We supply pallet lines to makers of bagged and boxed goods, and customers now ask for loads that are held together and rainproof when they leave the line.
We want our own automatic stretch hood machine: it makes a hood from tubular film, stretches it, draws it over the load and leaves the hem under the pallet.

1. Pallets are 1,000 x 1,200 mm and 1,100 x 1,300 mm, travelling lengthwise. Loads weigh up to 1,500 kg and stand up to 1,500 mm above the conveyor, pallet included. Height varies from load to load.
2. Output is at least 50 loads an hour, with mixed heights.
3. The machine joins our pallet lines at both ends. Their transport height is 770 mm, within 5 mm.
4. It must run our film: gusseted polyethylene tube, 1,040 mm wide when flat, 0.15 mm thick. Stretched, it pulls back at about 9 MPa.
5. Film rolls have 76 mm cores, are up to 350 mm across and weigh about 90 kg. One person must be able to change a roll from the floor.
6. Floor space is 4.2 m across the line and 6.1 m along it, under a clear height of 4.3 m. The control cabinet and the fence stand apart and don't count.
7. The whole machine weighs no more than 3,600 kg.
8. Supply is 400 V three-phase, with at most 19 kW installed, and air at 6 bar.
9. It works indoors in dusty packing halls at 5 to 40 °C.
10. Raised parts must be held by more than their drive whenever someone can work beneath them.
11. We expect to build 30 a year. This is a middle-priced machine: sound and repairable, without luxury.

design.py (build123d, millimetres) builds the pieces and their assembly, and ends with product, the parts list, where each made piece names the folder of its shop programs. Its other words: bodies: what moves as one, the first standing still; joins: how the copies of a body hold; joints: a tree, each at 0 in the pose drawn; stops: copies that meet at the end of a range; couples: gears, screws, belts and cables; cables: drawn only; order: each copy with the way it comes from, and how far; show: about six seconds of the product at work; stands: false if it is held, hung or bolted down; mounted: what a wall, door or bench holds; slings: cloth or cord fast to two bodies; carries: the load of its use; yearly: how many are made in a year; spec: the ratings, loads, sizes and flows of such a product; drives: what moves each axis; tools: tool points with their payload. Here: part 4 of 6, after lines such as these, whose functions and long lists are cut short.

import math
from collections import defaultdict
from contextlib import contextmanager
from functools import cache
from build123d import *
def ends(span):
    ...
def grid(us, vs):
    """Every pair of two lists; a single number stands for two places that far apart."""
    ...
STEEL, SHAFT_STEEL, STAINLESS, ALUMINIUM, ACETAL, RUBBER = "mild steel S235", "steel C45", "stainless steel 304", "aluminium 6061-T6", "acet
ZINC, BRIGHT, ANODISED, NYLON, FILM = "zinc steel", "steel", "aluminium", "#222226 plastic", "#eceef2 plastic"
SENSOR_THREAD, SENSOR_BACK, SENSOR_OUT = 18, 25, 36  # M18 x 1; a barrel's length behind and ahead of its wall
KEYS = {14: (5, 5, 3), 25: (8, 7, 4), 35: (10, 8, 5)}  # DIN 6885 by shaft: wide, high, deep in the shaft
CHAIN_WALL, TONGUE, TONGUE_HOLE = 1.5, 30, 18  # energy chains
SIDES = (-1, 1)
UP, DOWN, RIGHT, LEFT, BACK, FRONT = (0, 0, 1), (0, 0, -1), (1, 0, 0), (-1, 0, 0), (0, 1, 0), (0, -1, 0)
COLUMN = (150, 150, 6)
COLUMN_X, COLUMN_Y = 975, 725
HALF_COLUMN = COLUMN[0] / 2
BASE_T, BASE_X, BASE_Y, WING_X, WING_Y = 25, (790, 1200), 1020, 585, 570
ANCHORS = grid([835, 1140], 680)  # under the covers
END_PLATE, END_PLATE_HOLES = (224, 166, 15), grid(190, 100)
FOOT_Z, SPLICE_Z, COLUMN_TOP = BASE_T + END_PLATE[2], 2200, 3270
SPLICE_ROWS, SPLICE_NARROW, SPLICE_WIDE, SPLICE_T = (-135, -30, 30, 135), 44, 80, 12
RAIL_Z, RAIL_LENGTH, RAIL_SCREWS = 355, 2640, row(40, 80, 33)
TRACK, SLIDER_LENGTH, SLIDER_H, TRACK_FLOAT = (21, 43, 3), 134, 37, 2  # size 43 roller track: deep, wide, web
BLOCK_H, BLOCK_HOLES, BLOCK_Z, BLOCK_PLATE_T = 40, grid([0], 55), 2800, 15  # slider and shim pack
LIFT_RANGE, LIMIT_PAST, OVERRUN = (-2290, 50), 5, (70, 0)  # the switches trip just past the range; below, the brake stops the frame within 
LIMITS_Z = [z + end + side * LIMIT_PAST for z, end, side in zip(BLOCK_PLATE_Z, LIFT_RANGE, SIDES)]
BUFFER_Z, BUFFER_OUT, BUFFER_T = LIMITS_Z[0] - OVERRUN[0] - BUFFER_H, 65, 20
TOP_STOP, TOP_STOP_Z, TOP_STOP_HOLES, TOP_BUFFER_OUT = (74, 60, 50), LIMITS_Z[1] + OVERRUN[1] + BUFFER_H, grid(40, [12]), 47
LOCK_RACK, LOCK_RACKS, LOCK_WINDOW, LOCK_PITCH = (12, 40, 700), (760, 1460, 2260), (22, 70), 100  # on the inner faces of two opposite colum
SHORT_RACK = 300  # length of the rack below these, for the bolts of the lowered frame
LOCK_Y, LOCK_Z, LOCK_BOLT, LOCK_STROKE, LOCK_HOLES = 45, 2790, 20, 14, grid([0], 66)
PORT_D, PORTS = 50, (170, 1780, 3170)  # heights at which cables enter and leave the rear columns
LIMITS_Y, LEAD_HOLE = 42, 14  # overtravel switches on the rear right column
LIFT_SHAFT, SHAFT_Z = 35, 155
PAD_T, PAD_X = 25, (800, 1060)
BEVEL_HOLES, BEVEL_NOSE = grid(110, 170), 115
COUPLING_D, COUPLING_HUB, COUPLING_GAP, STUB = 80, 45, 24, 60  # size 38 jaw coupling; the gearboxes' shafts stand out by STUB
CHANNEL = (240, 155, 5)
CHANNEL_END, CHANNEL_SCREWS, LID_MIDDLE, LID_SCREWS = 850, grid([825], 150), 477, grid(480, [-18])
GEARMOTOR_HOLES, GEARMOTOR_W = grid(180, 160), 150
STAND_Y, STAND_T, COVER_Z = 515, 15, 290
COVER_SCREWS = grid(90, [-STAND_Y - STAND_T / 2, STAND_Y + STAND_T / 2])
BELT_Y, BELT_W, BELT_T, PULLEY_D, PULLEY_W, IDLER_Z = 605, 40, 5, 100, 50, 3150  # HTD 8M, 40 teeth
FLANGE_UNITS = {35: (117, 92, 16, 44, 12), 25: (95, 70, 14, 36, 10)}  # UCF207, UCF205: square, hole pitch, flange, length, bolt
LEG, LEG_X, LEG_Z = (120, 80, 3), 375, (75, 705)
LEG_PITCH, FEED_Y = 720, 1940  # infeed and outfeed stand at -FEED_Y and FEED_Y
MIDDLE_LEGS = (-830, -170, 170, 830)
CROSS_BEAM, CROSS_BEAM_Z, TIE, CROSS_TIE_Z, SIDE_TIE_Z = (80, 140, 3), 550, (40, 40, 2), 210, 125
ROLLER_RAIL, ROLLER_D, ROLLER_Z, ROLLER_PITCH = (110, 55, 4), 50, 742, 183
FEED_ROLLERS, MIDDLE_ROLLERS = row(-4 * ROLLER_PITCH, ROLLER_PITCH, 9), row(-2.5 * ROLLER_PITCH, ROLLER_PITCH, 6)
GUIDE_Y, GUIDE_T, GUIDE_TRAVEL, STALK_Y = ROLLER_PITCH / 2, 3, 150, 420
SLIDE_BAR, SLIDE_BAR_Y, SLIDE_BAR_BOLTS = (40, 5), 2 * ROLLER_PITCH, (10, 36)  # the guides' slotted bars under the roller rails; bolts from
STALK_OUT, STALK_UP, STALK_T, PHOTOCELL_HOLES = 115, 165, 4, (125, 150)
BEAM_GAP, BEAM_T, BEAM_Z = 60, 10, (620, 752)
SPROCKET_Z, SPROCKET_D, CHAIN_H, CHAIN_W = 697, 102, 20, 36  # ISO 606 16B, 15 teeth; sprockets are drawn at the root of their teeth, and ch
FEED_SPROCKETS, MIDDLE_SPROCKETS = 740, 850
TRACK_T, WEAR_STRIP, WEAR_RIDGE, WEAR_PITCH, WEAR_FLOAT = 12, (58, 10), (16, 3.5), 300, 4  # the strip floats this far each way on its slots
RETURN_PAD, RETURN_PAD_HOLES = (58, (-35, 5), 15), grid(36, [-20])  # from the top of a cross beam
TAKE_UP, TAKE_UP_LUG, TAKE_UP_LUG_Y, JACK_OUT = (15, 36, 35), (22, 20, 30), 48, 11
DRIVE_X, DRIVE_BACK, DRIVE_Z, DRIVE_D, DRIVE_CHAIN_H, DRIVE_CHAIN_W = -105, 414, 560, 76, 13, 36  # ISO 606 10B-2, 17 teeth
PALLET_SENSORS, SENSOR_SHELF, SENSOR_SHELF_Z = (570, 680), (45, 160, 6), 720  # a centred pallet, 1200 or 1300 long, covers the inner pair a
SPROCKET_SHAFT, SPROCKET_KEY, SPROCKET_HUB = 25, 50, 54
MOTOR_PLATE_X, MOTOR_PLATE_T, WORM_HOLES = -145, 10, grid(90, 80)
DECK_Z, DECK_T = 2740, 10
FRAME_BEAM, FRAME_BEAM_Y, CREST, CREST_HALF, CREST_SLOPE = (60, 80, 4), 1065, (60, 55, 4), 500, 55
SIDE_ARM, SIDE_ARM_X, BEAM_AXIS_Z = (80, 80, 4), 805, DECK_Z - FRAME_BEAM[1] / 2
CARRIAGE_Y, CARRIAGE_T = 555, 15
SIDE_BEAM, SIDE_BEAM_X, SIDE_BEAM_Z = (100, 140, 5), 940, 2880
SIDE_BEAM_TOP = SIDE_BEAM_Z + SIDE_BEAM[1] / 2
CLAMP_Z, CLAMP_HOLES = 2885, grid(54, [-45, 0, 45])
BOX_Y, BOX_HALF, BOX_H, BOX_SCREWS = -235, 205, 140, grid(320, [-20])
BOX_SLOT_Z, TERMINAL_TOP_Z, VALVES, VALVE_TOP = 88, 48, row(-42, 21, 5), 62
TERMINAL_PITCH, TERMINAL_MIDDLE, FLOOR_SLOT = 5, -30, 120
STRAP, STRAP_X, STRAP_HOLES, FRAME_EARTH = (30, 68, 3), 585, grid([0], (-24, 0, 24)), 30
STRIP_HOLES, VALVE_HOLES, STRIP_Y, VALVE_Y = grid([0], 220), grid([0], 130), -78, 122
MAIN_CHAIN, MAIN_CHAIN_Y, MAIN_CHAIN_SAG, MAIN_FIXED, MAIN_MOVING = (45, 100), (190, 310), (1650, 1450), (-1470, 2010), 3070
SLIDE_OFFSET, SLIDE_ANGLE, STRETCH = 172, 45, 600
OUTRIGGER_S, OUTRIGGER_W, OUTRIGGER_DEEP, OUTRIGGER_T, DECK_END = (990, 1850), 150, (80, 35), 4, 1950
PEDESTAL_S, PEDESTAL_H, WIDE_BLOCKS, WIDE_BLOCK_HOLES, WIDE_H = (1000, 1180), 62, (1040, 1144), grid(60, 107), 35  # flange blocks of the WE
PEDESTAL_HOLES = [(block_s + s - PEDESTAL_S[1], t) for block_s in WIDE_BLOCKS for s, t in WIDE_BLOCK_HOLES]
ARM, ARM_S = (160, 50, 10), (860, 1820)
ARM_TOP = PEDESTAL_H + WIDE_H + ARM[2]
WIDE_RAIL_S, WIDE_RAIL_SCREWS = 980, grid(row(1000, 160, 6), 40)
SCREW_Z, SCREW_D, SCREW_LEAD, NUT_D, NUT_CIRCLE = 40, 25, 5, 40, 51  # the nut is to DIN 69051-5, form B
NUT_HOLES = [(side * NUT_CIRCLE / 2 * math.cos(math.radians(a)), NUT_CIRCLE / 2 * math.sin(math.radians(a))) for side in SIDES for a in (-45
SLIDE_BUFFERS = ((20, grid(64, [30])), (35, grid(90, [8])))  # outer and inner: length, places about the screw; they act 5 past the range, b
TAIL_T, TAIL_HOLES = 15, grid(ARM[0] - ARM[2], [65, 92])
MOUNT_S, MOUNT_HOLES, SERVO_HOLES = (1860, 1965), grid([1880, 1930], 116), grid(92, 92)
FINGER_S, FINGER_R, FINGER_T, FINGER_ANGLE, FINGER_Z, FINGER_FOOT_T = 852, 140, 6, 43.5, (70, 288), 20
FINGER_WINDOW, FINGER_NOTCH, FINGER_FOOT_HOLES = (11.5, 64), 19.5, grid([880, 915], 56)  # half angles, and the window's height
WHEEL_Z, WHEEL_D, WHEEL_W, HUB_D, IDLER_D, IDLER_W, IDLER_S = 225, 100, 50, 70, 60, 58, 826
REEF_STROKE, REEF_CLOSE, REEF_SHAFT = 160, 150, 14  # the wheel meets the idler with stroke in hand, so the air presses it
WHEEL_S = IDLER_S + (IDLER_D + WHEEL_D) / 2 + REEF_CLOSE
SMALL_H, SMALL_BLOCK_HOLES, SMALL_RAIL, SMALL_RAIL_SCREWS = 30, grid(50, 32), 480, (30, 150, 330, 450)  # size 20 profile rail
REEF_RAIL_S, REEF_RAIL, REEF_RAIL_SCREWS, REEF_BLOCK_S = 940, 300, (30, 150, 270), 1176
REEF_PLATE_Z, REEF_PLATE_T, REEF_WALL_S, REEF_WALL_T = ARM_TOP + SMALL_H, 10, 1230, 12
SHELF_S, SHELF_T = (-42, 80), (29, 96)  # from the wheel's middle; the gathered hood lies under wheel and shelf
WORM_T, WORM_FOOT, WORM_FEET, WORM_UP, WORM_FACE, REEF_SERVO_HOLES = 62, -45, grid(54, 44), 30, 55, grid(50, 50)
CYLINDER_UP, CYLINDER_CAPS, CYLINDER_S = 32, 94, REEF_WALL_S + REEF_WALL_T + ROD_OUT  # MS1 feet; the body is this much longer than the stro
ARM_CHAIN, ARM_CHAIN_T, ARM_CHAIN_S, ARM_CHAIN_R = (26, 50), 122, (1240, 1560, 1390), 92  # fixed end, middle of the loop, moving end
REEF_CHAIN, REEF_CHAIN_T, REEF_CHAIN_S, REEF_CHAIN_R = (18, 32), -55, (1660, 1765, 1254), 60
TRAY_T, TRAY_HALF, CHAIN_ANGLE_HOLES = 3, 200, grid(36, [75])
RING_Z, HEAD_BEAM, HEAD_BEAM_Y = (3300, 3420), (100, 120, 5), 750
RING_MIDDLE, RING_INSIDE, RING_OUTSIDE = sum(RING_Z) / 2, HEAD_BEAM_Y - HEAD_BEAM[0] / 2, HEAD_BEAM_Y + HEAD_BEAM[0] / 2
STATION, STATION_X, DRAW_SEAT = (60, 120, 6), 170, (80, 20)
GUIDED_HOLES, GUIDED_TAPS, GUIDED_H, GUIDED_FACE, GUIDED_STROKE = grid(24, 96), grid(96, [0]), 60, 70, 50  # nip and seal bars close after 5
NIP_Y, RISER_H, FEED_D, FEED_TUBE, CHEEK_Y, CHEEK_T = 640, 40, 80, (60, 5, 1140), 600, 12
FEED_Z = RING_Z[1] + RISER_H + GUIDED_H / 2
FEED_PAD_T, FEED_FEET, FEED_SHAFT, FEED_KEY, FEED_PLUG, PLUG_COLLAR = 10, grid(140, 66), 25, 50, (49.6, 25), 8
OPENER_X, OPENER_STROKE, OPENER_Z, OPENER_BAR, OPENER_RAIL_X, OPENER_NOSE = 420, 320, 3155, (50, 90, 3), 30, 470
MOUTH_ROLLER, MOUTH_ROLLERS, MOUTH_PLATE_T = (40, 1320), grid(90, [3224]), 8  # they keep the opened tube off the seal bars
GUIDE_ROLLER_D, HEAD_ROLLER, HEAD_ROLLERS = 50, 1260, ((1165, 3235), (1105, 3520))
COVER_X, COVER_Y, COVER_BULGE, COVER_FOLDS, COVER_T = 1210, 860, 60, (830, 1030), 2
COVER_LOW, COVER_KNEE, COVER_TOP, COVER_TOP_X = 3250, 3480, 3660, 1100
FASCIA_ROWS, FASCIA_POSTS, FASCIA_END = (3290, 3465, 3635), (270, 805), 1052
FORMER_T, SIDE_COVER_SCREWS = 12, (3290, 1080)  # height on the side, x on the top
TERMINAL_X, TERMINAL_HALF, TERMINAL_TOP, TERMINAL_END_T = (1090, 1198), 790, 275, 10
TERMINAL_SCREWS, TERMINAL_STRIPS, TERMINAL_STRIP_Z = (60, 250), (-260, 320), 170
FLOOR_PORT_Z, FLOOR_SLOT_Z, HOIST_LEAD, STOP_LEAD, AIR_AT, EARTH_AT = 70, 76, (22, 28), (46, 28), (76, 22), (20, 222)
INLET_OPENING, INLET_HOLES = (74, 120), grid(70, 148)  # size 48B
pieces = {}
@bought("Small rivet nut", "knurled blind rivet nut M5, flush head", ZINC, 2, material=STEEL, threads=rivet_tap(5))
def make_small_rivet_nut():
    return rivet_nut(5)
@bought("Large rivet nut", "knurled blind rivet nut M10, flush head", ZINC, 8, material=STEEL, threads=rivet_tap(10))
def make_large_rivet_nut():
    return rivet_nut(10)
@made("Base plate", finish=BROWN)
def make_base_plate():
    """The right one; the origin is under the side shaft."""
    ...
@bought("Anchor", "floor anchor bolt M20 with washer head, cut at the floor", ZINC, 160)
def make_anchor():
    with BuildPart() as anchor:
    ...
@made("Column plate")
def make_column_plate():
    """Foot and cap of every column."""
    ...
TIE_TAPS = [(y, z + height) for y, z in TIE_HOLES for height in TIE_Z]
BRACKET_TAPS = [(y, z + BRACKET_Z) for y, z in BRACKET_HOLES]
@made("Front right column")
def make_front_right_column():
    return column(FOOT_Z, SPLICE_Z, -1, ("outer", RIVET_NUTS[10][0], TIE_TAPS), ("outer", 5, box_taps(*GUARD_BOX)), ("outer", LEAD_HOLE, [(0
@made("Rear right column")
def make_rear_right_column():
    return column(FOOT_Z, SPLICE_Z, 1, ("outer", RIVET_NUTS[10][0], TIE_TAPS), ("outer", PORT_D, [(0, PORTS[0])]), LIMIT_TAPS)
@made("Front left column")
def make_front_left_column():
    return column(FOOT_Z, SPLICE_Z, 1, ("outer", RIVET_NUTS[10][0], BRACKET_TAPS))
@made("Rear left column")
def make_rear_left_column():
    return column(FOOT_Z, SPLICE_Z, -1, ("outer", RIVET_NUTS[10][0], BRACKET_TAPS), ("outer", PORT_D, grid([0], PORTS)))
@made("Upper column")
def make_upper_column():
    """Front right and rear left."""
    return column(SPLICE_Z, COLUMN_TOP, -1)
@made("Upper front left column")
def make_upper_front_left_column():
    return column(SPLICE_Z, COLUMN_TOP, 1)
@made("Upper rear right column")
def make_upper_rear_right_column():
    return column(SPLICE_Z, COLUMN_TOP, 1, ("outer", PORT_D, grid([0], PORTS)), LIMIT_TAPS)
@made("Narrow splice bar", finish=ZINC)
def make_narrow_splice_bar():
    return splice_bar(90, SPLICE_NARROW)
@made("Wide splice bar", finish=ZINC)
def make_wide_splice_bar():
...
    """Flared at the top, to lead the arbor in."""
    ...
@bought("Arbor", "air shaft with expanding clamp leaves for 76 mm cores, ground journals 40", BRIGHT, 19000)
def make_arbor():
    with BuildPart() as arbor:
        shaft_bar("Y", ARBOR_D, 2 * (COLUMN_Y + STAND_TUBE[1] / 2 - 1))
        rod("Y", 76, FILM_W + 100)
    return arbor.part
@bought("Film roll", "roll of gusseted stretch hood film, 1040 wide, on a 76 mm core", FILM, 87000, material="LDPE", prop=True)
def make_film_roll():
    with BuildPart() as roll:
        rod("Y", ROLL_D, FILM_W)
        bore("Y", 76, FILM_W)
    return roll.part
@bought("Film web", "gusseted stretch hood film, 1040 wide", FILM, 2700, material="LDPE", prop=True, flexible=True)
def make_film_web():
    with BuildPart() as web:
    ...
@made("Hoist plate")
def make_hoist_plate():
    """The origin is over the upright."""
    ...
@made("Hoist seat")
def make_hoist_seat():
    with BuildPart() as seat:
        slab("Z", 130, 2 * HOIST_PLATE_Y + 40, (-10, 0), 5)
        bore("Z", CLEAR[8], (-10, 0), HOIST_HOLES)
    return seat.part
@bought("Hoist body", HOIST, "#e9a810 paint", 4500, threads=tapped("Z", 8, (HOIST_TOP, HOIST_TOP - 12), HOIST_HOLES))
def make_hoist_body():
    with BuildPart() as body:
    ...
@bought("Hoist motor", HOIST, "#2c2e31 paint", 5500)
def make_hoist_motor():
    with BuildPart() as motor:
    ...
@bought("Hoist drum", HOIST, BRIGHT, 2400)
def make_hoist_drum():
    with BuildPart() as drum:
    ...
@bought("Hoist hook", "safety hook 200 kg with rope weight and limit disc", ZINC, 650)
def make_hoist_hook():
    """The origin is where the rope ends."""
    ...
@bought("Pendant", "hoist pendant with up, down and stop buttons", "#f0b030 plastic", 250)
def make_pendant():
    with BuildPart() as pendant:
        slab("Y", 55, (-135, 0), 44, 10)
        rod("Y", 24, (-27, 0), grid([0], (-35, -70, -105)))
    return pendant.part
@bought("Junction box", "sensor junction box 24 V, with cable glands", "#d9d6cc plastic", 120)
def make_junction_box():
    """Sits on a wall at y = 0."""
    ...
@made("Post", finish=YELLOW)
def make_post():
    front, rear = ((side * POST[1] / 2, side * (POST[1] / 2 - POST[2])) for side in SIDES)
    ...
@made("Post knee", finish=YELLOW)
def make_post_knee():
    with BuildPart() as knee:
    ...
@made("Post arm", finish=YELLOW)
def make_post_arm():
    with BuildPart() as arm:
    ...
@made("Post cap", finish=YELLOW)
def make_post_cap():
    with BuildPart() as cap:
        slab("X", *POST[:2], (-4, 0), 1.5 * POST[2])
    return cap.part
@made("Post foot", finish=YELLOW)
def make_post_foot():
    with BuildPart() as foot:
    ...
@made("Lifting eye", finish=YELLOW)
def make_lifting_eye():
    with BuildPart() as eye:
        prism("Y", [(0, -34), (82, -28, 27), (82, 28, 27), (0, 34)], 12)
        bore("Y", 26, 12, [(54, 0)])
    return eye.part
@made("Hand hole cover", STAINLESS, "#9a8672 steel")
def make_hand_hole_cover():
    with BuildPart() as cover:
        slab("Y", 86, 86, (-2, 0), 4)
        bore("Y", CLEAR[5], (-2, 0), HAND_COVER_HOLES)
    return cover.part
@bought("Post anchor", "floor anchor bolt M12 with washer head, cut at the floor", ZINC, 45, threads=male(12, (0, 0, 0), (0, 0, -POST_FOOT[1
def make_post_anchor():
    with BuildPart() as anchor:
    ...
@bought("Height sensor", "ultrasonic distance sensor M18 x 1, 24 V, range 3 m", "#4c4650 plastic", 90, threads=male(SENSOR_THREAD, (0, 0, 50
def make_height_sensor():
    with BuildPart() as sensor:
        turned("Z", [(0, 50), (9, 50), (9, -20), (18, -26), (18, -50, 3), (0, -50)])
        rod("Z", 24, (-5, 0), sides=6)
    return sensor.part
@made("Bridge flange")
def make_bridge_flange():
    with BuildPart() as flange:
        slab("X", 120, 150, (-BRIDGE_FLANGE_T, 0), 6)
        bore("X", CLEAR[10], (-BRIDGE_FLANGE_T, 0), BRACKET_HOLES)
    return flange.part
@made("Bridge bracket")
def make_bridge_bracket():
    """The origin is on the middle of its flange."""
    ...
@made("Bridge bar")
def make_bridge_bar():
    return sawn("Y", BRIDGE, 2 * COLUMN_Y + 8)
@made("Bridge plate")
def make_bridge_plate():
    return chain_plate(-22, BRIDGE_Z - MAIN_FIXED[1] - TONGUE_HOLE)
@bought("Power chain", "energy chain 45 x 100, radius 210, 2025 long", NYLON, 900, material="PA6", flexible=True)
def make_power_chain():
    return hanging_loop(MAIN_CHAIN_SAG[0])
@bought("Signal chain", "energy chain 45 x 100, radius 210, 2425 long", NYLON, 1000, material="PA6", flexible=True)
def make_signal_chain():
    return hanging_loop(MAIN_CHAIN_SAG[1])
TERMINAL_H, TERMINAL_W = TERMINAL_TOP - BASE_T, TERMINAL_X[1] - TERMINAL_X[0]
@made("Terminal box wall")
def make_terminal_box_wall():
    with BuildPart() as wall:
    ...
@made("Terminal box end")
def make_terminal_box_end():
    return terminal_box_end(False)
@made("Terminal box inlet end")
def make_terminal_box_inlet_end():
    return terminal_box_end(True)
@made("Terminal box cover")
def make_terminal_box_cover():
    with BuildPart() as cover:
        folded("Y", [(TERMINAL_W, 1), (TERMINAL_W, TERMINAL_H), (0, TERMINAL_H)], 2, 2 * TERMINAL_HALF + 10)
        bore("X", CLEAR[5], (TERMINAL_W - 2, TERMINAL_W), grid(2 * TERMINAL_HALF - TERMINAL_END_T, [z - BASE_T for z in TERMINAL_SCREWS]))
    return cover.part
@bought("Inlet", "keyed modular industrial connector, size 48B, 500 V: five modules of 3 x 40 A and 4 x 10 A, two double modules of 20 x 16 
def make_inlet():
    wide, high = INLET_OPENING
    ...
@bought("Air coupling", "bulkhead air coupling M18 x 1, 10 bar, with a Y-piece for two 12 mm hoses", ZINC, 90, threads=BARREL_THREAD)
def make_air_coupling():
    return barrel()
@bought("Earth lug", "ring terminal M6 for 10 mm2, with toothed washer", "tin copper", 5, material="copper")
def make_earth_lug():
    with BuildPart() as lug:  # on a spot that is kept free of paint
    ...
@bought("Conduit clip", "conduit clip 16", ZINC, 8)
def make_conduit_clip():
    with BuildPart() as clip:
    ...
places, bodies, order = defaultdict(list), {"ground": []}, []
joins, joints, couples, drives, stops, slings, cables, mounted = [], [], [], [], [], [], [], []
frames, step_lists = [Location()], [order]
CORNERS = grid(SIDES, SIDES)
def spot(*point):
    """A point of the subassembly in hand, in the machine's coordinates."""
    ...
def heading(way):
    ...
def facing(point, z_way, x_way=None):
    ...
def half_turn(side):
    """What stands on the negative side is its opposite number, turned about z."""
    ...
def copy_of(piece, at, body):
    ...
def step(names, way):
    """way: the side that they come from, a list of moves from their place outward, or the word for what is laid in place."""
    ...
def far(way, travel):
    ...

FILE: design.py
def put(piece, at=Location(), way=UP, body="ground", **joined):
    """One copy; weld=, press=, clamp= and so on name the copies that it is joined to."""
    name = copy_of(piece, at, body)
    step([name], way)
    for kind, others in joined.items():
        joins.extend([name, other, kind] for other in ([others] if isinstance(others, str) else others))
    return name


def put_unit(way, *parts):
    """The parts (piece, place, body) of one bought unit, in one step."""
    names = [copy_of(*part) for part in parts]
    step(names, way)
    return names

def fasten(kind, d, length, points, way, body="ground", then=None):
    """Screws or nuts that bear on the points and come from that side; then: further moves, where there is little room. All go in with medium thread locker."""
    piece = f"{kind} M{d}x{length}" if length else f"{kind} M{d}"
    standard = {"Cap screw": "ISO4762", "Button screw": "ISO7380", "Bolt": "ISO4017", "Nut": "ISO4032"}[kind]
    pieces[piece] = {"bought": f"{standard} {piece.split()[-1]}", "finish": "blackened steel" if "screw" in kind else ZINC}
    names = [copy_of(piece, facing(point, way), body) for point in points]
    step(names, [far(way, length + 1), *(then if isinstance(then, list) else [then])] if then else far(way, length + 2 * d))
    return names


def put_rivet_nuts(piece, points, way, wall):
    names = [copy_of(piece, facing(point, way), "ground") for point in points]
    step(names, far(way, 30))
    joins.extend([name, wall, "crimp"] for name in names)


def put_key(d, length, at, body):
    wide, high, _ = KEYS[d]
    piece = f"Key {wide}x{high}x{length}"
    pieces[piece] = {"bought": f"parallel key DIN 6885 A {wide}x{high}x{length}", "finish": BRIGHT, "material": SHAFT_STEEL}
    return put(piece, at, UP, body)


@contextmanager
def within(at):
    """Places and directions inside are those of a subassembly that stands there."""
    frames.append(frames[-1] * at)
    yield
    frames.pop()


@contextmanager
def group(name, way=UP):
    """What is put inside is built aside, and then comes in as one."""
    step_lists.append([])
    yield
    steps = step_lists.pop()
    step_lists[-1].append({"group": name, "steps": steps})
    step([f"@{name}"], way)


def joint(name, kind, on, point, axis, **words):
    """A joint that moves the body of the same name."""
    joints.append({"name": name, "type": kind, "on": on, "moves": name, "at": spot(*point), "axis": heading(axis), **words})


def drive(name, by, rated, peak, speed, **words):
    drives.append({"joint": name, "by": list(by), "rated": rated, "peak": peak, "speed": speed, **words})


def couple(follows, driver, between, **words):
    couples.append({"follows": follows, "drive": driver, "between": list(between), **words})


def put_flange_bearing(d, at, shaft, body, screws=None):
    """A flange unit, clamped to its shaft; screws: their length, if it goes straight onto its wall."""
    with within(at):
        _, insert = put_unit(UP, (f"Bearing housing {d}", Location(), "ground"), (f"Bearing insert {d}", Location(), body))
    joins.append([insert, shaft, "clamp"])
    if screws:
        screw_flange_bearing(d, at, screws)


def screw_flange_bearing(d, at, length):
    _, pitch, flange, _, bolt = FLANGE_UNITS[d]
    with within(at):
        fasten("Cap screw", bolt, length, [(u, v, flange) for u, v in grid(pitch, pitch)], UP)


def put_grommet(piece, wall, point, way, long_way=None, body="ground"):
    put(piece, facing(point, way, long_way), far(way, 15), body, press=wall)


def put_earth_lug(at, body="ground"):
    with within(at):
        put("Earth lug", Location(), far(FRONT, 20), body)
        fasten("Cap screw", 6, 10, [(0, -2, 0)], FRONT, body)


def put_strip(at, body="ground", sheet=0):
    """On a thin sheet, its screws have nuts."""
    with within(at):
        with group(f"strip {len(places['Terminal strip']) + 1}"):
            rail = put("Mounting rail", Location(), UP, body)
            put("Terminal strip", Location(), far(BACK, 240), body, clamp=rail)
        fasten("Cap screw", 5, 10 if sheet else 8, [(x, y, 1) for x, y in STRIP_HOLES], UP, body)
        if sheet:
            fasten("Nut", 5, 0, [(x, y, -sheet) for x, y in STRIP_HOLES], DOWN, body)


# Bases and lift drive
lift_pulleys, bevel_pinions, couplings = {}, {}, {}


def put_terminal_box(base):
    with within(Pos(TERMINAL_X[0] - COLUMN_X, 0, BASE_T)):
        wall = put("Terminal box wall", weld=base)
        for end in SIDES:
            put("Terminal box inlet end" if end > 0 else "Terminal box end", Pos(0, end * (TERMINAL_HALF - TERMINAL_END_T / 2), 0), weld=[base, wall])


def put_base(side, way):
    label = "right" if side > 0 else "left"
    shaft_body = f"{label} shaft"
    with group(f"{label} base", way), within(half_turn(side) * Pos(COLUMN_X, 0, 0)):
        plate = put("Base plate")
        if side > 0:
            put_terminal_box(plate)
        put("Gearbox pad", Pos(0, 0, BASE_T), weld=plate)
        for end in SIDES:
            put("Bearing stand", Pos(0, end * (STAND_Y + STAND_T / 2), SHAFT_Z), weld=plate)
        on_axis = Pos(0, 0, SHAFT_Z)
        box = "Bevel" if side > 0 else "Left bevel"
        _, wheel, pinion = put_unit(UP, (f"{box} case", on_axis, "ground"), (f"{box} wheel", on_axis, shaft_body), (f"{box} pinion", on_axis, "cross shaft"))
        put_key(LIFT_SHAFT, LIFT_KEY, on_axis * Pos(COUPLING_HUB / 2 - BEVEL_NOSE - STUB, 0, 0), "cross shaft")
        fasten("Cap screw", 12, 35, [(x, y, BASE_T + PAD_T + 18) for x, y in BEVEL_HOLES], UP)
        with group(f"{label} side shaft", FRONT):
            shaft = put("Side shaft", on_axis, UP, shaft_body)
            put_key(LIFT_SHAFT, LIFT_KEY, on_axis * Rot(0, 0, 90), shaft_body)
        for end in SIDES:
            put_flange_bearing(LIFT_SHAFT, facing((0, end * (STAND_Y + STAND_T), SHAFT_Z), (0, end, 0), RIGHT), shaft, shaft_body, 30)
            put_key(LIFT_SHAFT, LIFT_KEY, Pos(0, end * BELT_Y, SHAFT_Z) * Rot(0, 0, 90), shaft_body)
            lift_pulleys[side, side * end] = put("Lift pulley", Pos(0, end * BELT_Y, SHAFT_Z), (0, end, 0), shaft_body, clamp=shaft)
        joint(shaft_body, "hinge", "ground", (0, 0, SHAFT_Z), BACK)
    bevel_pinions[side] = (wheel, pinion)
    mounted.append(plate)


put_base(-1, UP)
with group("lift drive", RIGHT):
    put("Cross channel", Pos(0, 0, BASE_T + PAD_T))
    lift_motor = put_unit(UP, ("Lift gearmotor", Pos(0, 0, SHAFT_Z), "ground"), ("Lift gearmotor output", Pos(0, 0, SHAFT_Z), "cross shaft"))
    fasten("Cap screw", 12, 40, [(x, y, BASE_T + PAD_T + CHANNEL[2] + 18) for x, y in GEARMOTOR_HOLES], UP)
    fasten("Nut", 12, 0, [(x, y, BASE_T + PAD_T) for x, y in GEARMOTOR_HOLES], DOWN)
    for side, label in ((-1, "left"), (1, "right")):
        with within(half_turn(side) * Pos(0, 0, SHAFT_Z)):
            put_key(LIFT_SHAFT, LIFT_KEY, Pos(CROSS_KEYS[0] - COUPLING_HUB - COUPLING_GAP, 0, 0), "cross shaft")
            with group(f"{label} cross shaft", RIGHT):
                shaft = put("Cross shaft", Location(), UP, "cross shaft")
                for x in CROSS_KEYS:
                    put_key(LIFT_SHAFT, LIFT_KEY, Pos(x, 0, 0), "cross shaft")
                couplings[side] = [put("Shaft coupling", Pos(x + end * COUPLING_GAP / 2, 0, 0), (end, 0, 0), "cross shaft", clamp=shaft) for x, end in zip(CROSS_SHAFT_X, SIDES)]
put_base(1, RIGHT)
joins += [[coupling, stub, "clamp"] for side in SIDES for coupling, stub in zip(couplings[side], (lift_motor[1], bevel_pinions[side][1]))]
fasten("Cap screw", 12, 25, [(side * x, y, BASE_T + PAD_T + CHANNEL[2]) for x, y in CHANNEL_SCREWS for side in SIDES], UP)
joint("cross shaft", "hinge", "ground", (0, 0, SHAFT_Z), RIGHT)
for side in SIDES:
    with within(half_turn(side)):
        mounted += [put("Anchor", Pos(x, y, BASE_T), far(UP, 300)) for x, y in ANCHORS]
        with within(Pos(LID_MIDDLE, 0, BASE_T + PAD_T + CHANNEL[1])):
            put("Channel lid")
            for end in SIDES:
                fasten("Button screw", 5, 8, [(x, end * (CHANNEL[0] / 2 + 2), z) for x, z in LID_SCREWS], (0, end, 0))
        put("Shaft cover", Pos(COLUMN_X, 0, COVER_Z))
        fasten("Button screw", 6, 12, [(COLUMN_X + x, y, COVER_Z) for x, y in COVER_SCREWS], UP)

# Columns with their rails
COLUMN_GROMMETS = {"Front right column": [("Lead grommet", PORTS[0])], "Rear right column": [("Port grommet", PORTS[0])], "Rear left column": [("Port grommet", z) for z in PORTS[:2]]}
for sx, sy in CORNERS:
    hand, label = sx * sy, f"{'Front' if sy < 0 else 'Rear'} {'left' if sx < 0 else 'right'} column"
    inside = HALF_COLUMN - COLUMN[2]
    with within(Pos(sx * COLUMN_X, sy * COLUMN_Y, 0) * half_turn(sx)):
        def splice_screws(rows):
            fasten("Cap screw", 12, 20, [(HALF_COLUMN, y, SPLICE_Z + z) for y, z in grid(SPLICE_WIDE, rows)], RIGHT)
            fasten("Cap screw", 12, 20, [(x, hand * HALF_COLUMN, SPLICE_Z + z) for x, z in grid(SPLICE_NARROW, rows)], (0, hand, 0))

        with group(label, far(UP, 400)):
            foot = put("Column plate", Pos(0, 0, BASE_T))
            lower = put(label, Pos(0, 0, FOOT_Z), weld=foot)
            put("Buffer bracket", Pos(-HALF_COLUMN, 0, BUFFER_Z), LEFT, weld=lower)
            for z in LOCK_RACKS[:2] if hand < 0 else ():
                put("Lock rack", Pos(-HALF_COLUMN, LOCK_Y, z), LEFT, weld=lower)
            if hand < 0:
                put("Short lock rack", Pos(-HALF_COLUMN, LOCK_Y, LOCK_RACKS[0] - SHORT_RACK), LEFT, weld=lower)
            put_rivet_nuts("Large rivet nut", [(HALF_COLUMN, y, z) for y, z in (TIE_TAPS if sx > 0 else BRACKET_TAPS)], RIGHT, lower)
            for piece, z in COLUMN_GROMMETS.get(label, ()):
                put_grommet(piece, lower, (HALF_COLUMN, 0, z), RIGHT)
        put("Lift buffer", Pos(-HALF_COLUMN - BUFFER_OUT, 0, BUFFER_Z), far(UP, 40))
        fasten("Cap screw", 12, 35, [(x, y, FOOT_Z) for x, y in END_PLATE_HOLES], UP)
        put("Wide splice bar", facing((inside, 0, SPLICE_Z), LEFT, BACK))
        put("Narrow splice bar", facing((0, hand * inside, SPLICE_Z), (0, -hand, 0), RIGHT))
        splice_screws(SPLICE_ROWS[:2])
        with group(f"{label} top"):
            upper = put("Upper column" if hand < 0 else f"Upper {label.lower()}", Pos(0, 0, SPLICE_Z))
            put("Column plate", Pos(0, 0, COLUMN_TOP), weld=upper)
            if hand < 0:
                put("Lock rack", Pos(-HALF_COLUMN, LOCK_Y, LOCK_RACKS[2]), LEFT, weld=upper)
            if min(sx, sy) > 0:
                put_grommet("Port grommet", upper, (HALF_COLUMN, 0, PORTS[2]), RIGHT)
        splice_screws(SPLICE_ROWS[2:])
        guide = "Lift" if sx > 0 else "Floating"
        put(f"{guide} rail", Pos(-HALF_COLUMN, 0, RAIL_Z), LEFT)
        fasten("Button screw", 8, 12, [(-HALF_COLUMN - TRACK[2], 0, RAIL_Z + z) for z in RAIL_SCREWS], LEFT, then=(-200, 0, 0))
        put(f"{guide} block", Pos(-HALF_COLUMN, 0, BLOCK_Z), [(0, 0, 280), (-100, 0, 0)], "lift")  # run in from the top

with within(Pos(COLUMN_X, COLUMN_Y, 0)):
    for z in LIMITS_Z:
        put("Limit switch", facing((-HALF_COLUMN, LIMITS_Y, z), LEFT), far(LEFT, 100))

with within(Pos(TERMINAL_X[0], 0, 0)):
    for y in TERMINAL_STRIPS:
        put_grommet("Floor grommet", "Terminal box wall-1", (3, y + TERMINAL_MIDDLE, FLOOR_SLOT_Z), RIGHT, BACK)
        put_strip(Pos(3, y, TERMINAL_STRIP_Z) * Rot(0, 90, 0), sheet=3)
    for piece, y in (("Lead grommet", -COLUMN_Y), ("Port grommet", COLUMN_Y)):
        put_grommet(piece, "Terminal box wall-1", (3, y, PORTS[0]), RIGHT)
    for x, z in (HOIST_LEAD, STOP_LEAD):
        put_grommet("Lead grommet", "Terminal box inlet end-1", (x, TERMINAL_HALF, BASE_T + z), BACK)
    with within(Pos(TERMINAL_W / 2, TERMINAL_HALF, BASE_T + TERMINAL_H / 2)):
        put("Inlet", Location(), BACK)
        fasten("Cap screw", 6, 14, [(x, 5, z) for x, z in INLET_HOLES], BACK)
    put("Air coupling", facing((AIR_AT[0], TERMINAL_HALF, BASE_T + AIR_AT[1]), BACK), far(BACK, 40))
    put_earth_lug(Pos(EARTH_AT[0], TERMINAL_HALF - TERMINAL_END_T, BASE_T + EARTH_AT[1]) * Rot(0, -90, 0))
    put("Terminal box cover", Pos(0, 0, BASE_T), RIGHT)
    fasten("Button screw", 5, 10, [(TERMINAL_W, y, z) for y, z in grid(2 * TERMINAL_HALF - TERMINAL_END_T, TERMINAL_SCREWS)], RIGHT)

# Conveyors: a driven chain between two rows of idle rollers
conveyor_motors, photocells, pallet_sensors = {}, [], []


def put_side_guide(name, side, end):
    """With its photocell at that end; it is set to the pallets' width and clamped by the nuts under its bars."""
    body = f"{name} {'left' if side < 0 else 'right'} guide"
    with within(Pos(side * (LEG_X + ROLLER_RAIL[0] / 2), end * GUIDE_Y, ROLLER_Z) * half_turn(side)):
        with group(body, far(RIGHT, 250)):
            guide = put("Side guide", Location(), UP, body)
            bars = [put("Guide bar", Pos(0, y, 0), RIGHT, body, weld=guide) for y in ends(2 * SLIDE_BAR_Y)]
            with within(Pos(GUIDE_T, side * end * STALK_Y, 0)):
                put("Photocell stalk", Location(), RIGHT, body, weld=guide)
                put("Photocell", Pos(STALK_OUT, 0, 0), UP, body)
                fasten("Cap screw", 4, 12, [(STALK_OUT + STALK_T, 0, z) for z in PHOTOCELL_HOLES], RIGHT, body)
                photocells.append((frames[-1], body))
        holes, floor = grid([x - ROLLER_RAIL[0] / 2 for x in SLIDE_BAR_BOLTS], 2 * SLIDE_BAR_Y), LEG_Z[1] - ROLLER_Z
        fasten("Bolt", 8, 20, [(x, y, floor + ROLLER_RAIL[2]) for x, y in holes], UP)
        nuts = fasten("Nut", 8, 0, [(x, y, floor - SLIDE_BAR[1]) for x, y in holes], DOWN)
        joint(body, "slide", "ground", (0, 0, floor), RIGHT, range=[0, GUIDE_TRAVEL], holds_by=[nuts[0], bars[0]])


def put_conveyor(name, kind, legs, rails, reach, portal=0):
    """rails: (piece, its y, the legs that carry it, its rollers); portal: the end of a feed conveyor that faces the portal."""
    head, tail, motor_body = name, f"{name} tail", f"{name} motor"
    motor_at, outer = Pos(MOTOR_PLATE_X, reach - DRIVE_BACK, DRIVE_Z), LEG_X + ROLLER_RAIL[0] / 2
    posts, beams = {}, []
    for k, y in enumerate(legs):
        for side in SIDES:
            tie = [put(f"{kind} side tie", Pos(side * (LEG_X + 35), (y + legs[k - 1]) / 2, SIDE_TIE_Z), BACK, weld=posts[side, legs[k - 1]])] if k and y - legs[k - 1] > 500 else []
            if side > 0:
                beams.append(put("Conveyor cross beam", Pos(0, y, CROSS_BEAM_Z), RIGHT, weld=posts[-1, y]))
                tie += beams[-1:] + ([put("Conveyor cross tie", Pos(0, y, CROSS_TIE_Z), RIGHT, weld=posts[-1, y])] if abs(y) != MIDDLE_LEGS[2] else [])
            posts[side, y] = put("Conveyor leg", Pos(side * LEG_X, y, LEG_Z[0]) * half_turn(side), (side, 0, 0), weld=tie)
            put("Leg sole", Pos(side * LEG_X, y, LEG_Z[0]), DOWN, weld=posts[side, y])
    put(f"{kind} motor plate", motor_at, weld=beams[-2:])
    for side in SIDES:
        for piece, y, carriers, _ in rails:
            put(piece, Pos(side * LEG_X, y, LEG_Z[1]) * half_turn(side), weld=[posts[side, leg] for leg in carriers])
    cheeks = [put(f"{kind} chain cheek", Pos(side * (BEAM_GAP + BEAM_T) / 2, 0, SPROCKET_Z), weld=beams) for side in SIDES]
    face, shelves = BEAM_GAP / 2 + BEAM_T, [] if portal else ends(sum(PALLET_SENSORS))
    put(f"{kind} chain track", Pos(0, 0, SPROCKET_Z + TRACK_TOP), weld=cheeks)
    for side, cheek in zip(SIDES, cheeks):
        put("Tension lug", Pos(side * face, TAKE_UP_LUG_Y - reach, SPROCKET_Z) * half_turn(side), (side, 0, 0), weld=cheek)
    for y in shelves:
        put("Sensor shelf", Pos(face, y, SENSOR_SHELF_Z), RIGHT, weld=cheeks[1])
    for y in legs[1:-1]:
        with within(Pos(0, y + CROSS_BEAM[0] / 2, BEAM_Z[0])):
            put("Return pad", Location(), [(0, 40, 0), (0, 0, -560)])
            fasten("Cap screw", 5, 20, [(x, RETURN_PAD[2], z) for x, z in RETURN_PAD_HOLES], BACK)
    put(f"{kind} wear strip", Pos(0, 0, SPROCKET_Z + TRACK_TOP))
    fasten("Button screw", 5, 20, [(x, y, SPROCKET_Z + TRACK_TOP + WEAR_STRIP[1]) for x, y in wear_screws(reach)], UP)
    # Each foot is anchored through its plate; those anchors are left off
    mounted.extend(put("Conveyor foot", Pos(side * LEG_X, y, 0) * Rot(0, 0, 90 if abs(y) == MIDDLE_LEGS[2] else 0), DOWN) for side in SIDES for y in legs)

    with within(Pos(0, reach, SPROCKET_Z)):
        sprocket = put("Head sprocket", Location(), BACK, head)
        with group(f"{name} shaft", [(-165, 0, 0), (0, 0, 250)]):
            shaft = put("Sprocket shaft", Location(), UP, head)
            put_key(SPROCKET_SHAFT, SPROCKET_KEY, Location(), head)
        joins.append([sprocket, shaft, "clamp"])
        for side in SIDES:
            put_flange_bearing(SPROCKET_SHAFT, facing((side * face, 0, 0), (side, 0, 0), BACK), shaft, head, 25)
        put_key(SPROCKET_SHAFT, SPROCKET_KEY, Pos(DRIVE_X, 0, 0), head)
        driven = put("Drive sprocket", Pos(DRIVE_X, 0, 0), [(-70, 0, 0), (0, 0, 250)], head, clamp=shaft)
        joint(head, "hinge", "ground", (0, 0, 0), RIGHT)
    with within(Pos(0, -reach, SPROCKET_Z)):
        idler, _ = put_unit(FRONT, ("Tail sprocket", Location(), tail), ("Tail hub", Location(), "ground"))
        for side in SIDES:
            put("Tension block", half_turn(side) * Pos(face, 0, 0), (side, 0, 0))
        fasten("Cap screw", 16, 130, [(face + TAKE_UP[0], 0, 0)], RIGHT)
        fasten("Nut", 16, 0, [(-face - TAKE_UP[0], 0, 0)], LEFT)
        fasten("Bolt", 10, 60, [(side * (face + JACK_OUT), TAKE_UP[1] / 2 + 60, 0) for side in SIDES], BACK)  # jack screws: they keep both strands taut, whichever end is driven
        joint(tail, "hinge", "ground", (0, 0, 0), RIGHT)
    for y in [y + offset for y in shelves for offset in ends(PALLET_SENSORS[1] - PALLET_SENSORS[0])]:
        put("Diffuse sensor", Pos(face + SENSOR_SHELF[0] / 2 + 3, y, SENSOR_SHELF_Z), far(UP, 60))
        pallet_sensors.append(spot(face + SENSOR_SHELF[0] / 2 + 3, y, SENSOR_SHELF_Z - SENSOR_BACK))
    with within(motor_at):
        motor = put_unit(far(LEFT, 600), ("Conveyor motor", Location(), "ground"), ("Conveyor motor shaft", Location(), motor_body))
        fasten("Bolt", 10, 25, [(MOTOR_PLATE_T, y, z) for y, z in WORM_HOLES], RIGHT)
        put_key(SPROCKET_SHAFT, SPROCKET_KEY, Pos(DRIVE_X - MOTOR_PLATE_X, 0, 0), motor_body)
        driving = put("Drive sprocket", Pos(DRIVE_X - MOTOR_PLATE_X, 0, 0), [(60, 0, 0), (0, 0, -300)], motor_body, clamp=motor[1])
        joint(motor_body, "hinge", "ground", (0, 0, 0), RIGHT)
        conveyor_motors[name] = frames[-1]
    couple(motor_body, head, (driving, driven), belt=put("Drive chain", Pos(DRIVE_X, reach, SPROCKET_Z), "opened"))
    couple(tail, head, (idler, sprocket), belt=put(f"{kind} chain", Pos(0, 0, SPROCKET_Z), "opened"))
    drive(head, motor, 180, 360, 240, brake=True)  # 40 rpm: 15 m/min

    rollers = [y + offset for _, y, _, offsets in rails for offset in offsets]
    for side in SIDES:
        with within(Pos(0, 0, ROLLER_Z)):
            step([copy_of("Conveyor roller", Pos(side * LEG_X, y, 0) * Rot(0, 0, 90), "ground") for y in rollers], UP)
            fasten("Bolt", 8, 16, [(side * (outer - ROLLER_RAIL[0]), y, 0) for y in rollers], (-side, 0, 0))
            fasten("Bolt", 8, 16, [(side * outer, y, 0) for y in rollers], (side, 0, 0))
        if portal:
            put_side_guide(name, side, portal)


FEED_LEGS = (-LEG_PITCH, 0, LEG_PITCH)
for name, side in (("infeed", 1), ("outfeed", -1)):
    with group(name, far(UP, 1000)), within(Pos(0, -side * FEED_Y, 0)):  # both are driven at their far ends
        put_conveyor(name, "Feed", FEED_LEGS, [("Feed roller rail", 0, FEED_LEGS, FEED_ROLLERS)], FEED_SPROCKETS, side)
with group("conveyor", far(UP, 3400)), within(half_turn(-1)):
    put_conveyor("conveyor", "Middle", MIDDLE_LEGS, [("Middle roller rail", 0, MIDDLE_LEGS[1:3], MIDDLE_ROLLERS)] + [("End roller rail", y, [y], [0]) for y in MIDDLE_LEGS[::3]], MIDDLE_SPROCKETS)

# The lifting frame: one weldment, lowered between the columns and screwed to the four guide blocks
def slide_place(sx, sy):
    return Pos(0, sy * SLIDE_OFFSET, DECK_Z) * Rot(0, 0, math.degrees(math.atan2(sy, sx)))


def corner_name(sx, sy):
    return f"{'front' if sy < 0 else 'rear'} {'left' if sx < 0 else 'right'}"


def flipped(sx, sy):
    """Takes a piece drawn for the rear right corner to another; it is the same above and below its middle."""
    return half_turn(sy) * Rot(0, 0 if sx * sy > 0 else 180, 0)


outriggers, box_ends = {}, {}
with group("lifting frame", far(UP, 800)):
    for sx in SIDES:
        side_beam = put("Frame side beam", Pos(sx * SIDE_BEAM_X, 0, SIDE_BEAM_Z), UP, "lift")
        for sy in SIDES:
            box_ends[sx, sy] = put("Frame box end", Pos(sx * SIDE_BEAM_X, BOX_Y + sy * BOX_HALF, SIDE_BEAM_TOP), UP, "lift", weld=side_beam)
            plate = put("Carriage plate", Pos(sx * SIDE_BEAM_X, sy * (CARRIAGE_Y + CARRIAGE_T / 2), SIDE_BEAM_Z) * half_turn(sx), (0, sy, 0), "lift", weld=side_beam)
            put("Belt anchor", Pos(sx * (COLUMN_X - PULLEY_D / 2 - BELT_T), sy * BELT_Y, CLAMP_Z) * half_turn(-sx), (0, sy, 0), "lift", weld=plate)
            arm = put("Side arm", Pos(sx * SIDE_ARM_X, sy * (CARRIAGE_Y + CARRIAGE_T), BEAM_AXIS_Z) * flipped(sx, sy), (0, sy, 0), "lift", weld=plate)
            put("Block plate", Pos(sx * (COLUMN_X - HALF_COLUMN - BLOCK_H - BLOCK_PLATE_T / 2), sy * COLUMN_Y, BLOCK_Z) * half_turn(sy), UP, "lift", weld=[plate, arm])
            with group(f"{corner_name(sx, sy)} outrigger"), within(slide_place(sx, sy) * Pos(OUTRIGGER_S[0], 0, 0)):
                with within(Pos(0, 0, -DECK_T - OUTRIGGER_DEEP[0]) * Rot(0, -math.degrees(OUTRIGGER_TAPER), 0)):
                    channel = put("Outrigger", Location(), UP, "lift")
                    inner_cap = put("Inner outrigger cap", half_turn(-1), LEFT, "lift", weld=channel)
                    outer_cap = put("Outer outrigger cap", Pos(OUTRIGGER_S[1] - OUTRIGGER_S[0], 0, 0), RIGHT, "lift", weld=channel)
                outriggers[sx, sy] = [channel, put("Deck", Location(), UP, "lift", weld=[channel, inner_cap, outer_cap])]
            joins.extend([arm, part, "weld"] for part in outriggers[sx, sy])
        if sx < 0:
            put("Chain plate", Pos(-SIDE_BEAM_X - SIDE_BEAM[0] / 2 - 6, sum(MAIN_CHAIN_Y) / 2, MAIN_MOVING + TONGUE_HOLE), LEFT, "lift", weld=side_beam)
    for sy in SIDES:
        with within(half_turn(sy) * Pos(0, FRAME_BEAM_Y, 0)):
            beam = put("Frame beam", Pos(0, 0, BEAM_AXIS_Z), UP, "lift", weld=outriggers[-1, sy] + outriggers[1, sy])
            crest = put("Frame crest", Pos(0, 0, DECK_Z + CREST[1] / 2), UP, "lift", weld=beam)
            for side in SIDES:
                put("Crest cap", half_turn(side) * Pos(CREST_HALF, 0, DECK_Z + CREST[1] / 2) * Rot(0, 90 - CREST_SLOPE, 0), UP, "lift", weld=crest)
                with within(Pos(side * STRAP_X, -FRAME_BEAM[0] / 2, BEAM_AXIS_Z)):
                    put("Beam strap", Location(), far(FRONT, 20), "lift")
                    fasten("Cap screw", 6, 10, [(x, -STRAP[2], z) for x, z in STRAP_HOLES], FRONT, "lift")
    for sx, sy in CORNERS:
        with within(slide_place(sx, sy)):
            put("Chain tray", Pos(ARM_CHAIN_S[0] - TONGUE_HOLE + TRAY_HALF, sx * sy * ARM_CHAIN_T, 0) * half_turn(sx * sy), UP, "lift", weld=outriggers[sx, sy][1])
joint("lift", "slide", "ground", (0, 0, DECK_Z), UP, range=list(LIFT_RANGE))
for sx, sy in CORNERS:
    with within(Pos(sx * (COLUMN_X - HALF_COLUMN), sy * COLUMN_Y, 0) * half_turn(sx)):
        face, lock = -BLOCK_H - BLOCK_PLATE_T, f"{corner_name(sx, sy)} lock"
        put("Shim pack", Pos(0, 0, BLOCK_Z), UP, "lift")
        fasten("Cap screw", 8, 28, [(face, y, BLOCK_Z + z) for y, z in BLOCK_HOLES], LEFT, "lift")
        if sx != sy:  # without air the bolt falls into its rack, and holds the frame whatever brake, shafts and belts do
            with within(Pos(face, LOCK_Y, LOCK_Z)):
                drive(lock, put_unit(far(LEFT, 60), ("Lock cylinder", Location(), "lift"), ("Lock bolt", Location(), lock)), 140, 140, 100)
                fasten("Cap screw", 6, 20, [(-8, y, z) for y, z in LOCK_HOLES], LEFT, "lift", then=(-100, 0, 0))
                joint(lock, "slide", "lift", (0, 0, 0), RIGHT, range=[0, LOCK_STROKE])
for sx, sy in CORNERS:
    with within(Pos(sx * (COLUMN_X - HALF_COLUMN), sy * COLUMN_Y, TOP_STOP_Z) * half_turn(sx)):
        with group(f"{corner_name(sx, sy)} top stop"):
            put("Top stop")
            put("Lift buffer", Pos(-TOP_BUFFER_OUT, 0, 0) * Rot(180, 0, 0), far(DOWN, 40))
        fasten("Cap screw", 8, 80, [(-TOP_STOP[0], y, z) for y, z in TOP_STOP_HOLES], LEFT)


def put_controls(strip_at, valve_at, body):
    put_strip(strip_at, body)
    with within(valve_at):
        put("Valve island", Location(), UP, body)
        fasten("Cap screw", 5, 12, [(x, y, 6) for x, y in VALVE_HOLES], UP, body)


for sx in SIDES:
    with within(Pos(sx * SIDE_BEAM_X, BOX_Y, SIDE_BEAM_TOP)):
        for sy in SIDES:
            put_grommet("Box grommet", box_ends[sx, sy], (0, sy * (BOX_HALF - 1.5), BOX_SLOT_Z), (0, -sy, 0), RIGHT, "lift")
        put_controls(Pos(0, STRIP_Y, 0), Pos(0, VALVE_Y, 0), "lift")
        for side in SIDES:
            put("Frame box cover", half_turn(side), UP, "lift")
            fasten("Button screw", 5, 8, [(side * (SIDE_BEAM[0] / 2 + 2), y, z) for y, z in BOX_SCREWS], (side, 0, 0), "lift")
put_earth_lug(Pos(-SIDE_BEAM_X, FRAME_EARTH, SIDE_BEAM_TOP) * Rot(0, 0, 180) * Rot(-90, 0, 0), "lift")

def put_slide(name, side):
    """side: that of the larger energy chain, which faces away from the column."""
    arm, screw, carriage, wheel, rotor = (f"{name} {part}" for part in ("stretch", "screw", "approach", "reef", "reef rotor"))
    with group(f"{name} screw drive"), within(Pos(0, 0, SCREW_Z)):
        mount, flange = Pos(MOUNT_S[0], 0, 0), Pos(MOUNT_S[1], 0, 0) * Rot(0 if side > 0 else 180, 0, 0)
        spindle, nut = put_unit(UP, ("Ball screw", mount, screw), ("Ball nut", Pos(ARM_S[1] + TAIL_T, 0, 0), arm))
        put("Tail plate", Pos(ARM_S[1], 0, 0), far(LEFT, 700), arm)
        fasten("Button screw", 6, 20, [(ARM_S[1] + TAIL_T + 10, t, z) for t, z in NUT_HOLES], RIGHT, arm)
        for label, s, way, (_, holes) in zip(("Outer", "Inner"), (ARM_S[1] + TAIL_T, ARM_S[1]), (RIGHT, LEFT), SLIDE_BUFFERS):
            for t, z in holes:
                put(f"{label} slide buffer", facing((s, t, z), way), far(way, 30), arm)
        seat = facing((PEDESTAL_S[1], 0, 0), LEFT)
        outer, inner = put_unit(LEFT, ("Screw bearing outer", seat, "lift"), ("Screw bearing inner", seat, screw))
        joins.append([inner, spindle, "press"])
        put("Pedestal", Pos(PEDESTAL_S[1], 0, -SCREW_Z), LEFT, "lift")
        _, thrust = put_unit(RIGHT, ("Servo bracket", mount, "lift"), ("Thrust bearing", mount, screw))
        joins.append([thrust, spindle, "clamp"])
        coupling = put("Coupling", mount, RIGHT, screw, clamp=spindle)
        servo = put_unit(RIGHT, ("Stretch servo", flange, "lift"), ("Stretch rotor", flange, screw))
        joins.append([coupling, servo[1], "clamp"])
        fasten("Cap screw", 8, 22, [(MOUNT_S[1] + 12, t, z) for t, z in SERVO_HOLES], RIGHT, "lift")
    fasten("Cap screw", 8, 22, [(s, t, 12) for s, t in MOUNT_HOLES], UP, "lift")
    put_unit(UP, ("Wide rail", Pos(WIDE_RAIL_S, 0, PEDESTAL_H + WIDE_H), arm), *[("Wide block", Pos(s, 0, PEDESTAL_H), "lift") for s in WIDE_BLOCKS])
    fasten("Cap screw", 6, 85, [(s + PEDESTAL_S[1], t, PEDESTAL_H + 14) for s, t in PEDESTAL_HOLES], UP, "lift")
    put("Slide arm", Pos(ARM_S[1], 0, ARM_TOP), UP, arm)
    fasten("Button screw", 6, 20, [(s, t, ARM_TOP) for s, t in WIDE_RAIL_SCREWS], UP, arm)
    fasten("Cap screw", 5, 30, [(ARM_S[1] + TAIL_T, t, z) for t, z in TAIL_HOLES], RIGHT, arm)
    joint(arm, "slide", "lift", (WIDE_BLOCKS[0], 0, ARM_TOP), RIGHT, range=[-STRETCH, 0])
    joint(screw, "hinge", "lift", (MOUNT_S[0], 0, SCREW_Z), RIGHT)
    couple(screw, arm, (spindle, nut), ratio=-360 / SCREW_LEAD, unit=True)
    drive(arm, servo, 4500, 13500, 250, brake=True)  # 4 N m on a lead of 5 mm, nine tenths of it; the film's pull turns the screw back with 2.9 N m, which the brake holds

    with group(f"{name} finger"), within(Pos(FINGER_S, 0, 0)):
        foot = put("Finger foot", Pos(0, 0, ARM_TOP), UP, arm)
        shell = put("Finger", Location(), UP, arm, weld=foot)
        put("Finger bead", Location(), UP, arm, weld=shell)
        for rib in SIDES:
            put("Finger rib", Pos(0, rib * (IDLER_W + RIB_T) / 2, 0), LEFT, arm, weld=[foot, shell])
        put("Finger idler", Pos(IDLER_S - FINGER_S, 0, WHEEL_Z), LEFT, arm)
        for rib in SIDES:
            fasten("Bolt", 8, 16, [(IDLER_S - FINGER_S, rib * (IDLER_W / 2 + RIB_T), WHEEL_Z)], (0, rib, 0), arm, then=(-100, 0, 0))
    fasten("Button screw", 8, 30, [(s, t, ARM_TOP + FINGER_FOOT_T) for s, t in FINGER_FOOT_HOLES], UP, arm)

    put("Reef rail", Pos(REEF_RAIL_S, 0, ARM_TOP), UP, arm)
    fasten("Cap screw", 5, 18, [(REEF_RAIL_S + s, 0, ARM_TOP + 9) for s in REEF_RAIL_SCREWS], UP, arm)
    put("Reef block", Pos(REEF_BLOCK_S, 0, ARM_TOP), [(130, 0, 0), (0, 0, 200)], carriage)  # run on from the rail's end
    with group(f"{name} reefing unit"):
        plate = put("Reef carriage", Pos(WHEEL_S, 0, REEF_PLATE_Z), UP, carriage)
        put("Reef wall", Pos(REEF_WALL_S, 0, ARM_TOP + CYLINDER_UP), RIGHT, carriage, weld=plate)
        riser = put("Reef riser", Pos(WHEEL_S + SHELF_S[1], 0, REEF_PLATE_Z + REEF_PLATE_T), UP, carriage, weld=plate)
        put("Reef shelf", Pos(WHEEL_S, 0, SHELF_Z), UP, carriage, weld=riser)
        with within(Pos(WHEEL_S, WORM_T, WHEEL_Z)):
            with group(f"{name} reefing drive"):
                _, worm, output = put_unit(UP, ("Worm case", Location(), carriage), ("Worm", Pos(0, 0, WORM_UP), rotor), ("Worm wheel", Location(), wheel))
                flange = Pos(WORM_FACE, 0, WORM_UP)
                motor = put_unit(RIGHT, ("Reef servo", flange, carriage), ("Reef rotor", flange, rotor))
                joins.append([worm, motor[1], "clamp"])
                fasten("Cap screw", 4, 20, [(WORM_FACE + 12, t, z) for t, z in REEF_SERVO_TAPS], RIGHT, carriage)
                put_key(REEF_SHAFT, 32, Pos(0, -WORM_T, 0) * Rot(0, 0, 90), wheel)
                with group(f"{name} wheel", FRONT):
                    hub = put("Wheel hub", Pos(0, -WORM_T, 0), UP, wheel)
                    put("Wheel tyre", Pos(0, -WORM_T, 0), FRONT, wheel, glue=hub)
                put("Hub washer", facing((0, -WORM_T - WHEEL_W / 2, 0), FRONT), FRONT, wheel)
                fasten("Cap screw", 6, 16, [(0, -WORM_T - WHEEL_W / 2 - 2, 0)], FRONT, wheel)
            fasten("Button screw", 6, 18, [(s, t, SHELF_Z - WHEEL_Z) for s, t in WORM_FEET], DOWN, carriage)
    fasten("Cap screw", 5, 16, [(REEF_BLOCK_S + s, t, REEF_PLATE_Z + REEF_PLATE_T) for s, t in SMALL_BLOCK_HOLES], UP, carriage)
    nose = Pos(CYLINDER_S, 0, ARM_TOP + CYLINDER_UP)
    cylinder = put_unit([(14, 0, 0), (0, 0, 200)], ("Reef cylinder", nose, arm), ("Reef piston", nose, carriage))
    fasten("Cap screw", 6, 12, [(CYLINDER_S + s, t, ARM_TOP + 4) for s, t in cylinder_feet(REEF_STROKE)], UP, arm)
    joint(carriage, "slide", arm, (REEF_BLOCK_S, 0, REEF_PLATE_Z), LEFT, range=[0, REEF_CLOSE])
    joint(wheel, "hinge", carriage, (WHEEL_S, 0, WHEEL_Z), BACK)
    joint(rotor, "hinge", carriage, (WHEEL_S, WORM_T, WHEEL_Z + WORM_UP), RIGHT)
    couple(rotor, wheel, (worm, output), ratio=20, unit=True)
    drive(carriage, cylinder, 410, 480, 200)  # 6 bar on a bore of 32
    drive(wheel, motor, 18, 54, 900)

    with within(Pos(ARM_CHAIN_S[2] - TONGUE_HOLE, side * ARM[0] / 2, 0) * half_turn(side)):
        put("Chain angle", Location(), BACK, arm)
        fasten("Cap screw", 6, 12, [(s, 3, z) for s, z in CHAIN_ANGLE_HOLES], BACK, arm)
    for piece, size, t, stations, low, high, fixed, moving in (("Arm chain", ARM_CHAIN, side * ARM_CHAIN_T, ARM_CHAIN_S, TRAY_T, ARM_CHAIN_TOP, "lift", arm), ("Reef chain", REEF_CHAIN, REEF_CHAIN_T, REEF_CHAIN_S, ARM_TOP, REEF_WALL_TOP, arm, carriage)):
        slings.append([put(piece, Pos(stations[0], t, low), "threaded", fixed), fixed, moving])
        for s, z, body in ((stations[0], low, fixed), (stations[2], high, moving)):
            holes, on_sheet = grid([s - TONGUE_HOLE], [t + across for across in ends(size[1] / 2)]), piece == "Arm chain"
            fasten("Button screw", 5, 10 if on_sheet else 8, [(*hole, z + CHAIN_WALL) for hole in holes], UP, body)
            if on_sheet:
                fasten("Nut", 5, 0, [(*hole, z - TRAY_T) for hole in holes], DOWN, body)


for sx, sy in CORNERS:
    with within(slide_place(sx, sy)):
        put_slide(corner_name(sx, sy), sx * sy)

# The head: a weldment that is fitted out on the floor, then hoisted onto the columns
def put_head_frame():
    sides = [put("Head side beam", Pos(-COLUMN_X, 0, RING_MIDDLE))]
    stations = {}
    with within(half_turn(-1)):
        tie = put("Head tie", Pos(OPENER_NOSE, 0, RING_MIDDLE), weld=sides[0])
        stations[-1] = put("Station beam", Pos(STATION_X, 0, RING_MIDDLE), weld=tie)
    beams = {sy: put("Rear head beam" if sy > 0 else "Front head beam", Pos(0, sy * HEAD_BEAM_Y, RING_MIDDLE), (0, sy, 0), weld=[sides[0], stations[-1]]) for sy in SIDES}
    stations[1] = put("Station beam", Pos(STATION_X, 0, RING_MIDDLE), weld=list(beams.values()))
    sides.append(put("Head side beam", Pos(COLUMN_X, 0, RING_MIDDLE), weld=list(beams.values())))
    put("Head tie", Pos(OPENER_NOSE, 0, RING_MIDDLE), weld=[sides[1], stations[1]])
    put("Feed pad", Pos(FEED_D / 2, HEAD_BEAM_Y, RING_Z[1]), weld=beams[1])
    for sy in SIDES:
        put("Nip riser", Pos(-STATION_X, sy * NIP_Y, RING_Z[1]), weld=stations[-1])
        put("Feed cheek", Pos(FEED_D / 2, sy * (CHEEK_Y + CHEEK_T / 2), FEED_Z), weld=stations[1])
        put("Mouth roller plate", Pos(0, sy * (MOUTH_ROLLER[1] + MOUTH_PLATE_T) / 2, RING_Z[0]), DOWN, weld=list(stations.values()))
        put("Head roller bracket", Pos(COLUMN_X + HEAD_BEAM[0] / 2, sy * (HEAD_ROLLER / 2 + 4), RING_MIDDLE), RIGHT, weld=sides[1])
        for sx in SIDES:
            put("Draw bolt seat", Pos(sx * COLUMN_X, sy * BELT_Y, RING_Z[1]), weld=sides[sx > 0])
            put("Head pad", Pos(sx * COLUMN_X, sy * COLUMN_Y, RING_Z[0]), DOWN, weld=[beams[sy], sides[sx > 0]])
            plate = put("Rear former" if sy > 0 else "Front former", Pos(sx * COVER_X, sy * (RING_OUTSIDE + FORMER_T / 2), COVER_LOW) * half_turn(sx), (0, sy, 0), weld=beams[sy])
            put("Fascia end post", Pos(sx * FASCIA_END, sy * (COVER_Y - COVER_T), COVER_LOW) * half_turn(sy), (0, sy, 0), weld=plate)
            for x in FASCIA_POSTS:
                put("Fascia post", Pos(sx * x, sy * (COVER_Y + COVER_BULGE - COVER_T), COVER_LOW) * half_turn(sy), (0, sy, 0), weld=beams[sy])


def put_feed():
    with within(Pos(FEED_D / 2, 0, FEED_Z)):
        with group("feed roller", far(UP, 400)):
            core = put("Feed tube", Location(), UP, "feed")
            plugs = [put("Feed plug", half_turn(end) * Pos(0, FEED_TUBE[2] / 2, 0), (0, end, 0), "feed", weld=core) for end in SIDES]
            shaft = put("Feed shaft", Location(), far(BACK, 1400), "feed", weld=plugs)
            put("Feed sleeve", Location(), far(FRONT, 1300), "feed", glue=core)
            seats = {end: facing((0, end * (CHEEK_Y + CHEEK_T), 0), (0, end, 0), RIGHT) for end in SIDES}
            for end in SIDES:
                put_flange_bearing(FEED_SHAFT, seats[end], shaft, "feed")
            at = Pos(0, HEAD_BEAM_Y, 0)
            put_key(FEED_SHAFT, FEED_KEY, at * Rot(0, 0, 90), "feed")
            motor = put_unit(BACK, ("Feed motor", at, "ground"), ("Feed motor output", at, "feed"))
        for end in SIDES:
            screw_flange_bearing(FEED_SHAFT, seats[end], 25)
        fasten("Bolt", 8, 18, [(x, y + HEAD_BEAM_Y, FEED_FOOT + 10) for x, y in FEED_FEET], UP)
        joint("feed", "hinge", "ground", (0, 0, 0), FRONT)
        drive("feed", motor, 42, 90, 560)
    with within(half_turn(-1) * Pos(STATION_X, 0, FEED_Z)):
        for end in SIDES:
            cylinder = put_unit(UP, ("Guided cylinder", Pos(0, end * NIP_Y, 0), "ground"), ("Guided plate", Pos(-GUIDED_STROKE, end * NIP_Y, 0), "nip"))
            fasten("Cap screw", 6, 70, [(x, y + end * NIP_Y, GUIDED_H / 2) for x, y in GUIDED_HOLES], UP)
        face = -GUIDED_FACE - GUIDED_STROKE
        put("Nip roller", Pos(face - 10, 0, 0), UP, "nip")
        fasten("Cap screw", 6, 30, [(face - 20, y, z) for y, z in NIP_HOLES], LEFT, "nip")
        joint("nip", "slide", "ground", (0, NIP_Y, 0), RIGHT, range=[0, GUIDED_STROKE])
        drive("nip", cylinder, 1300, 1500, 100)  # two bores of 40 at 6 bar
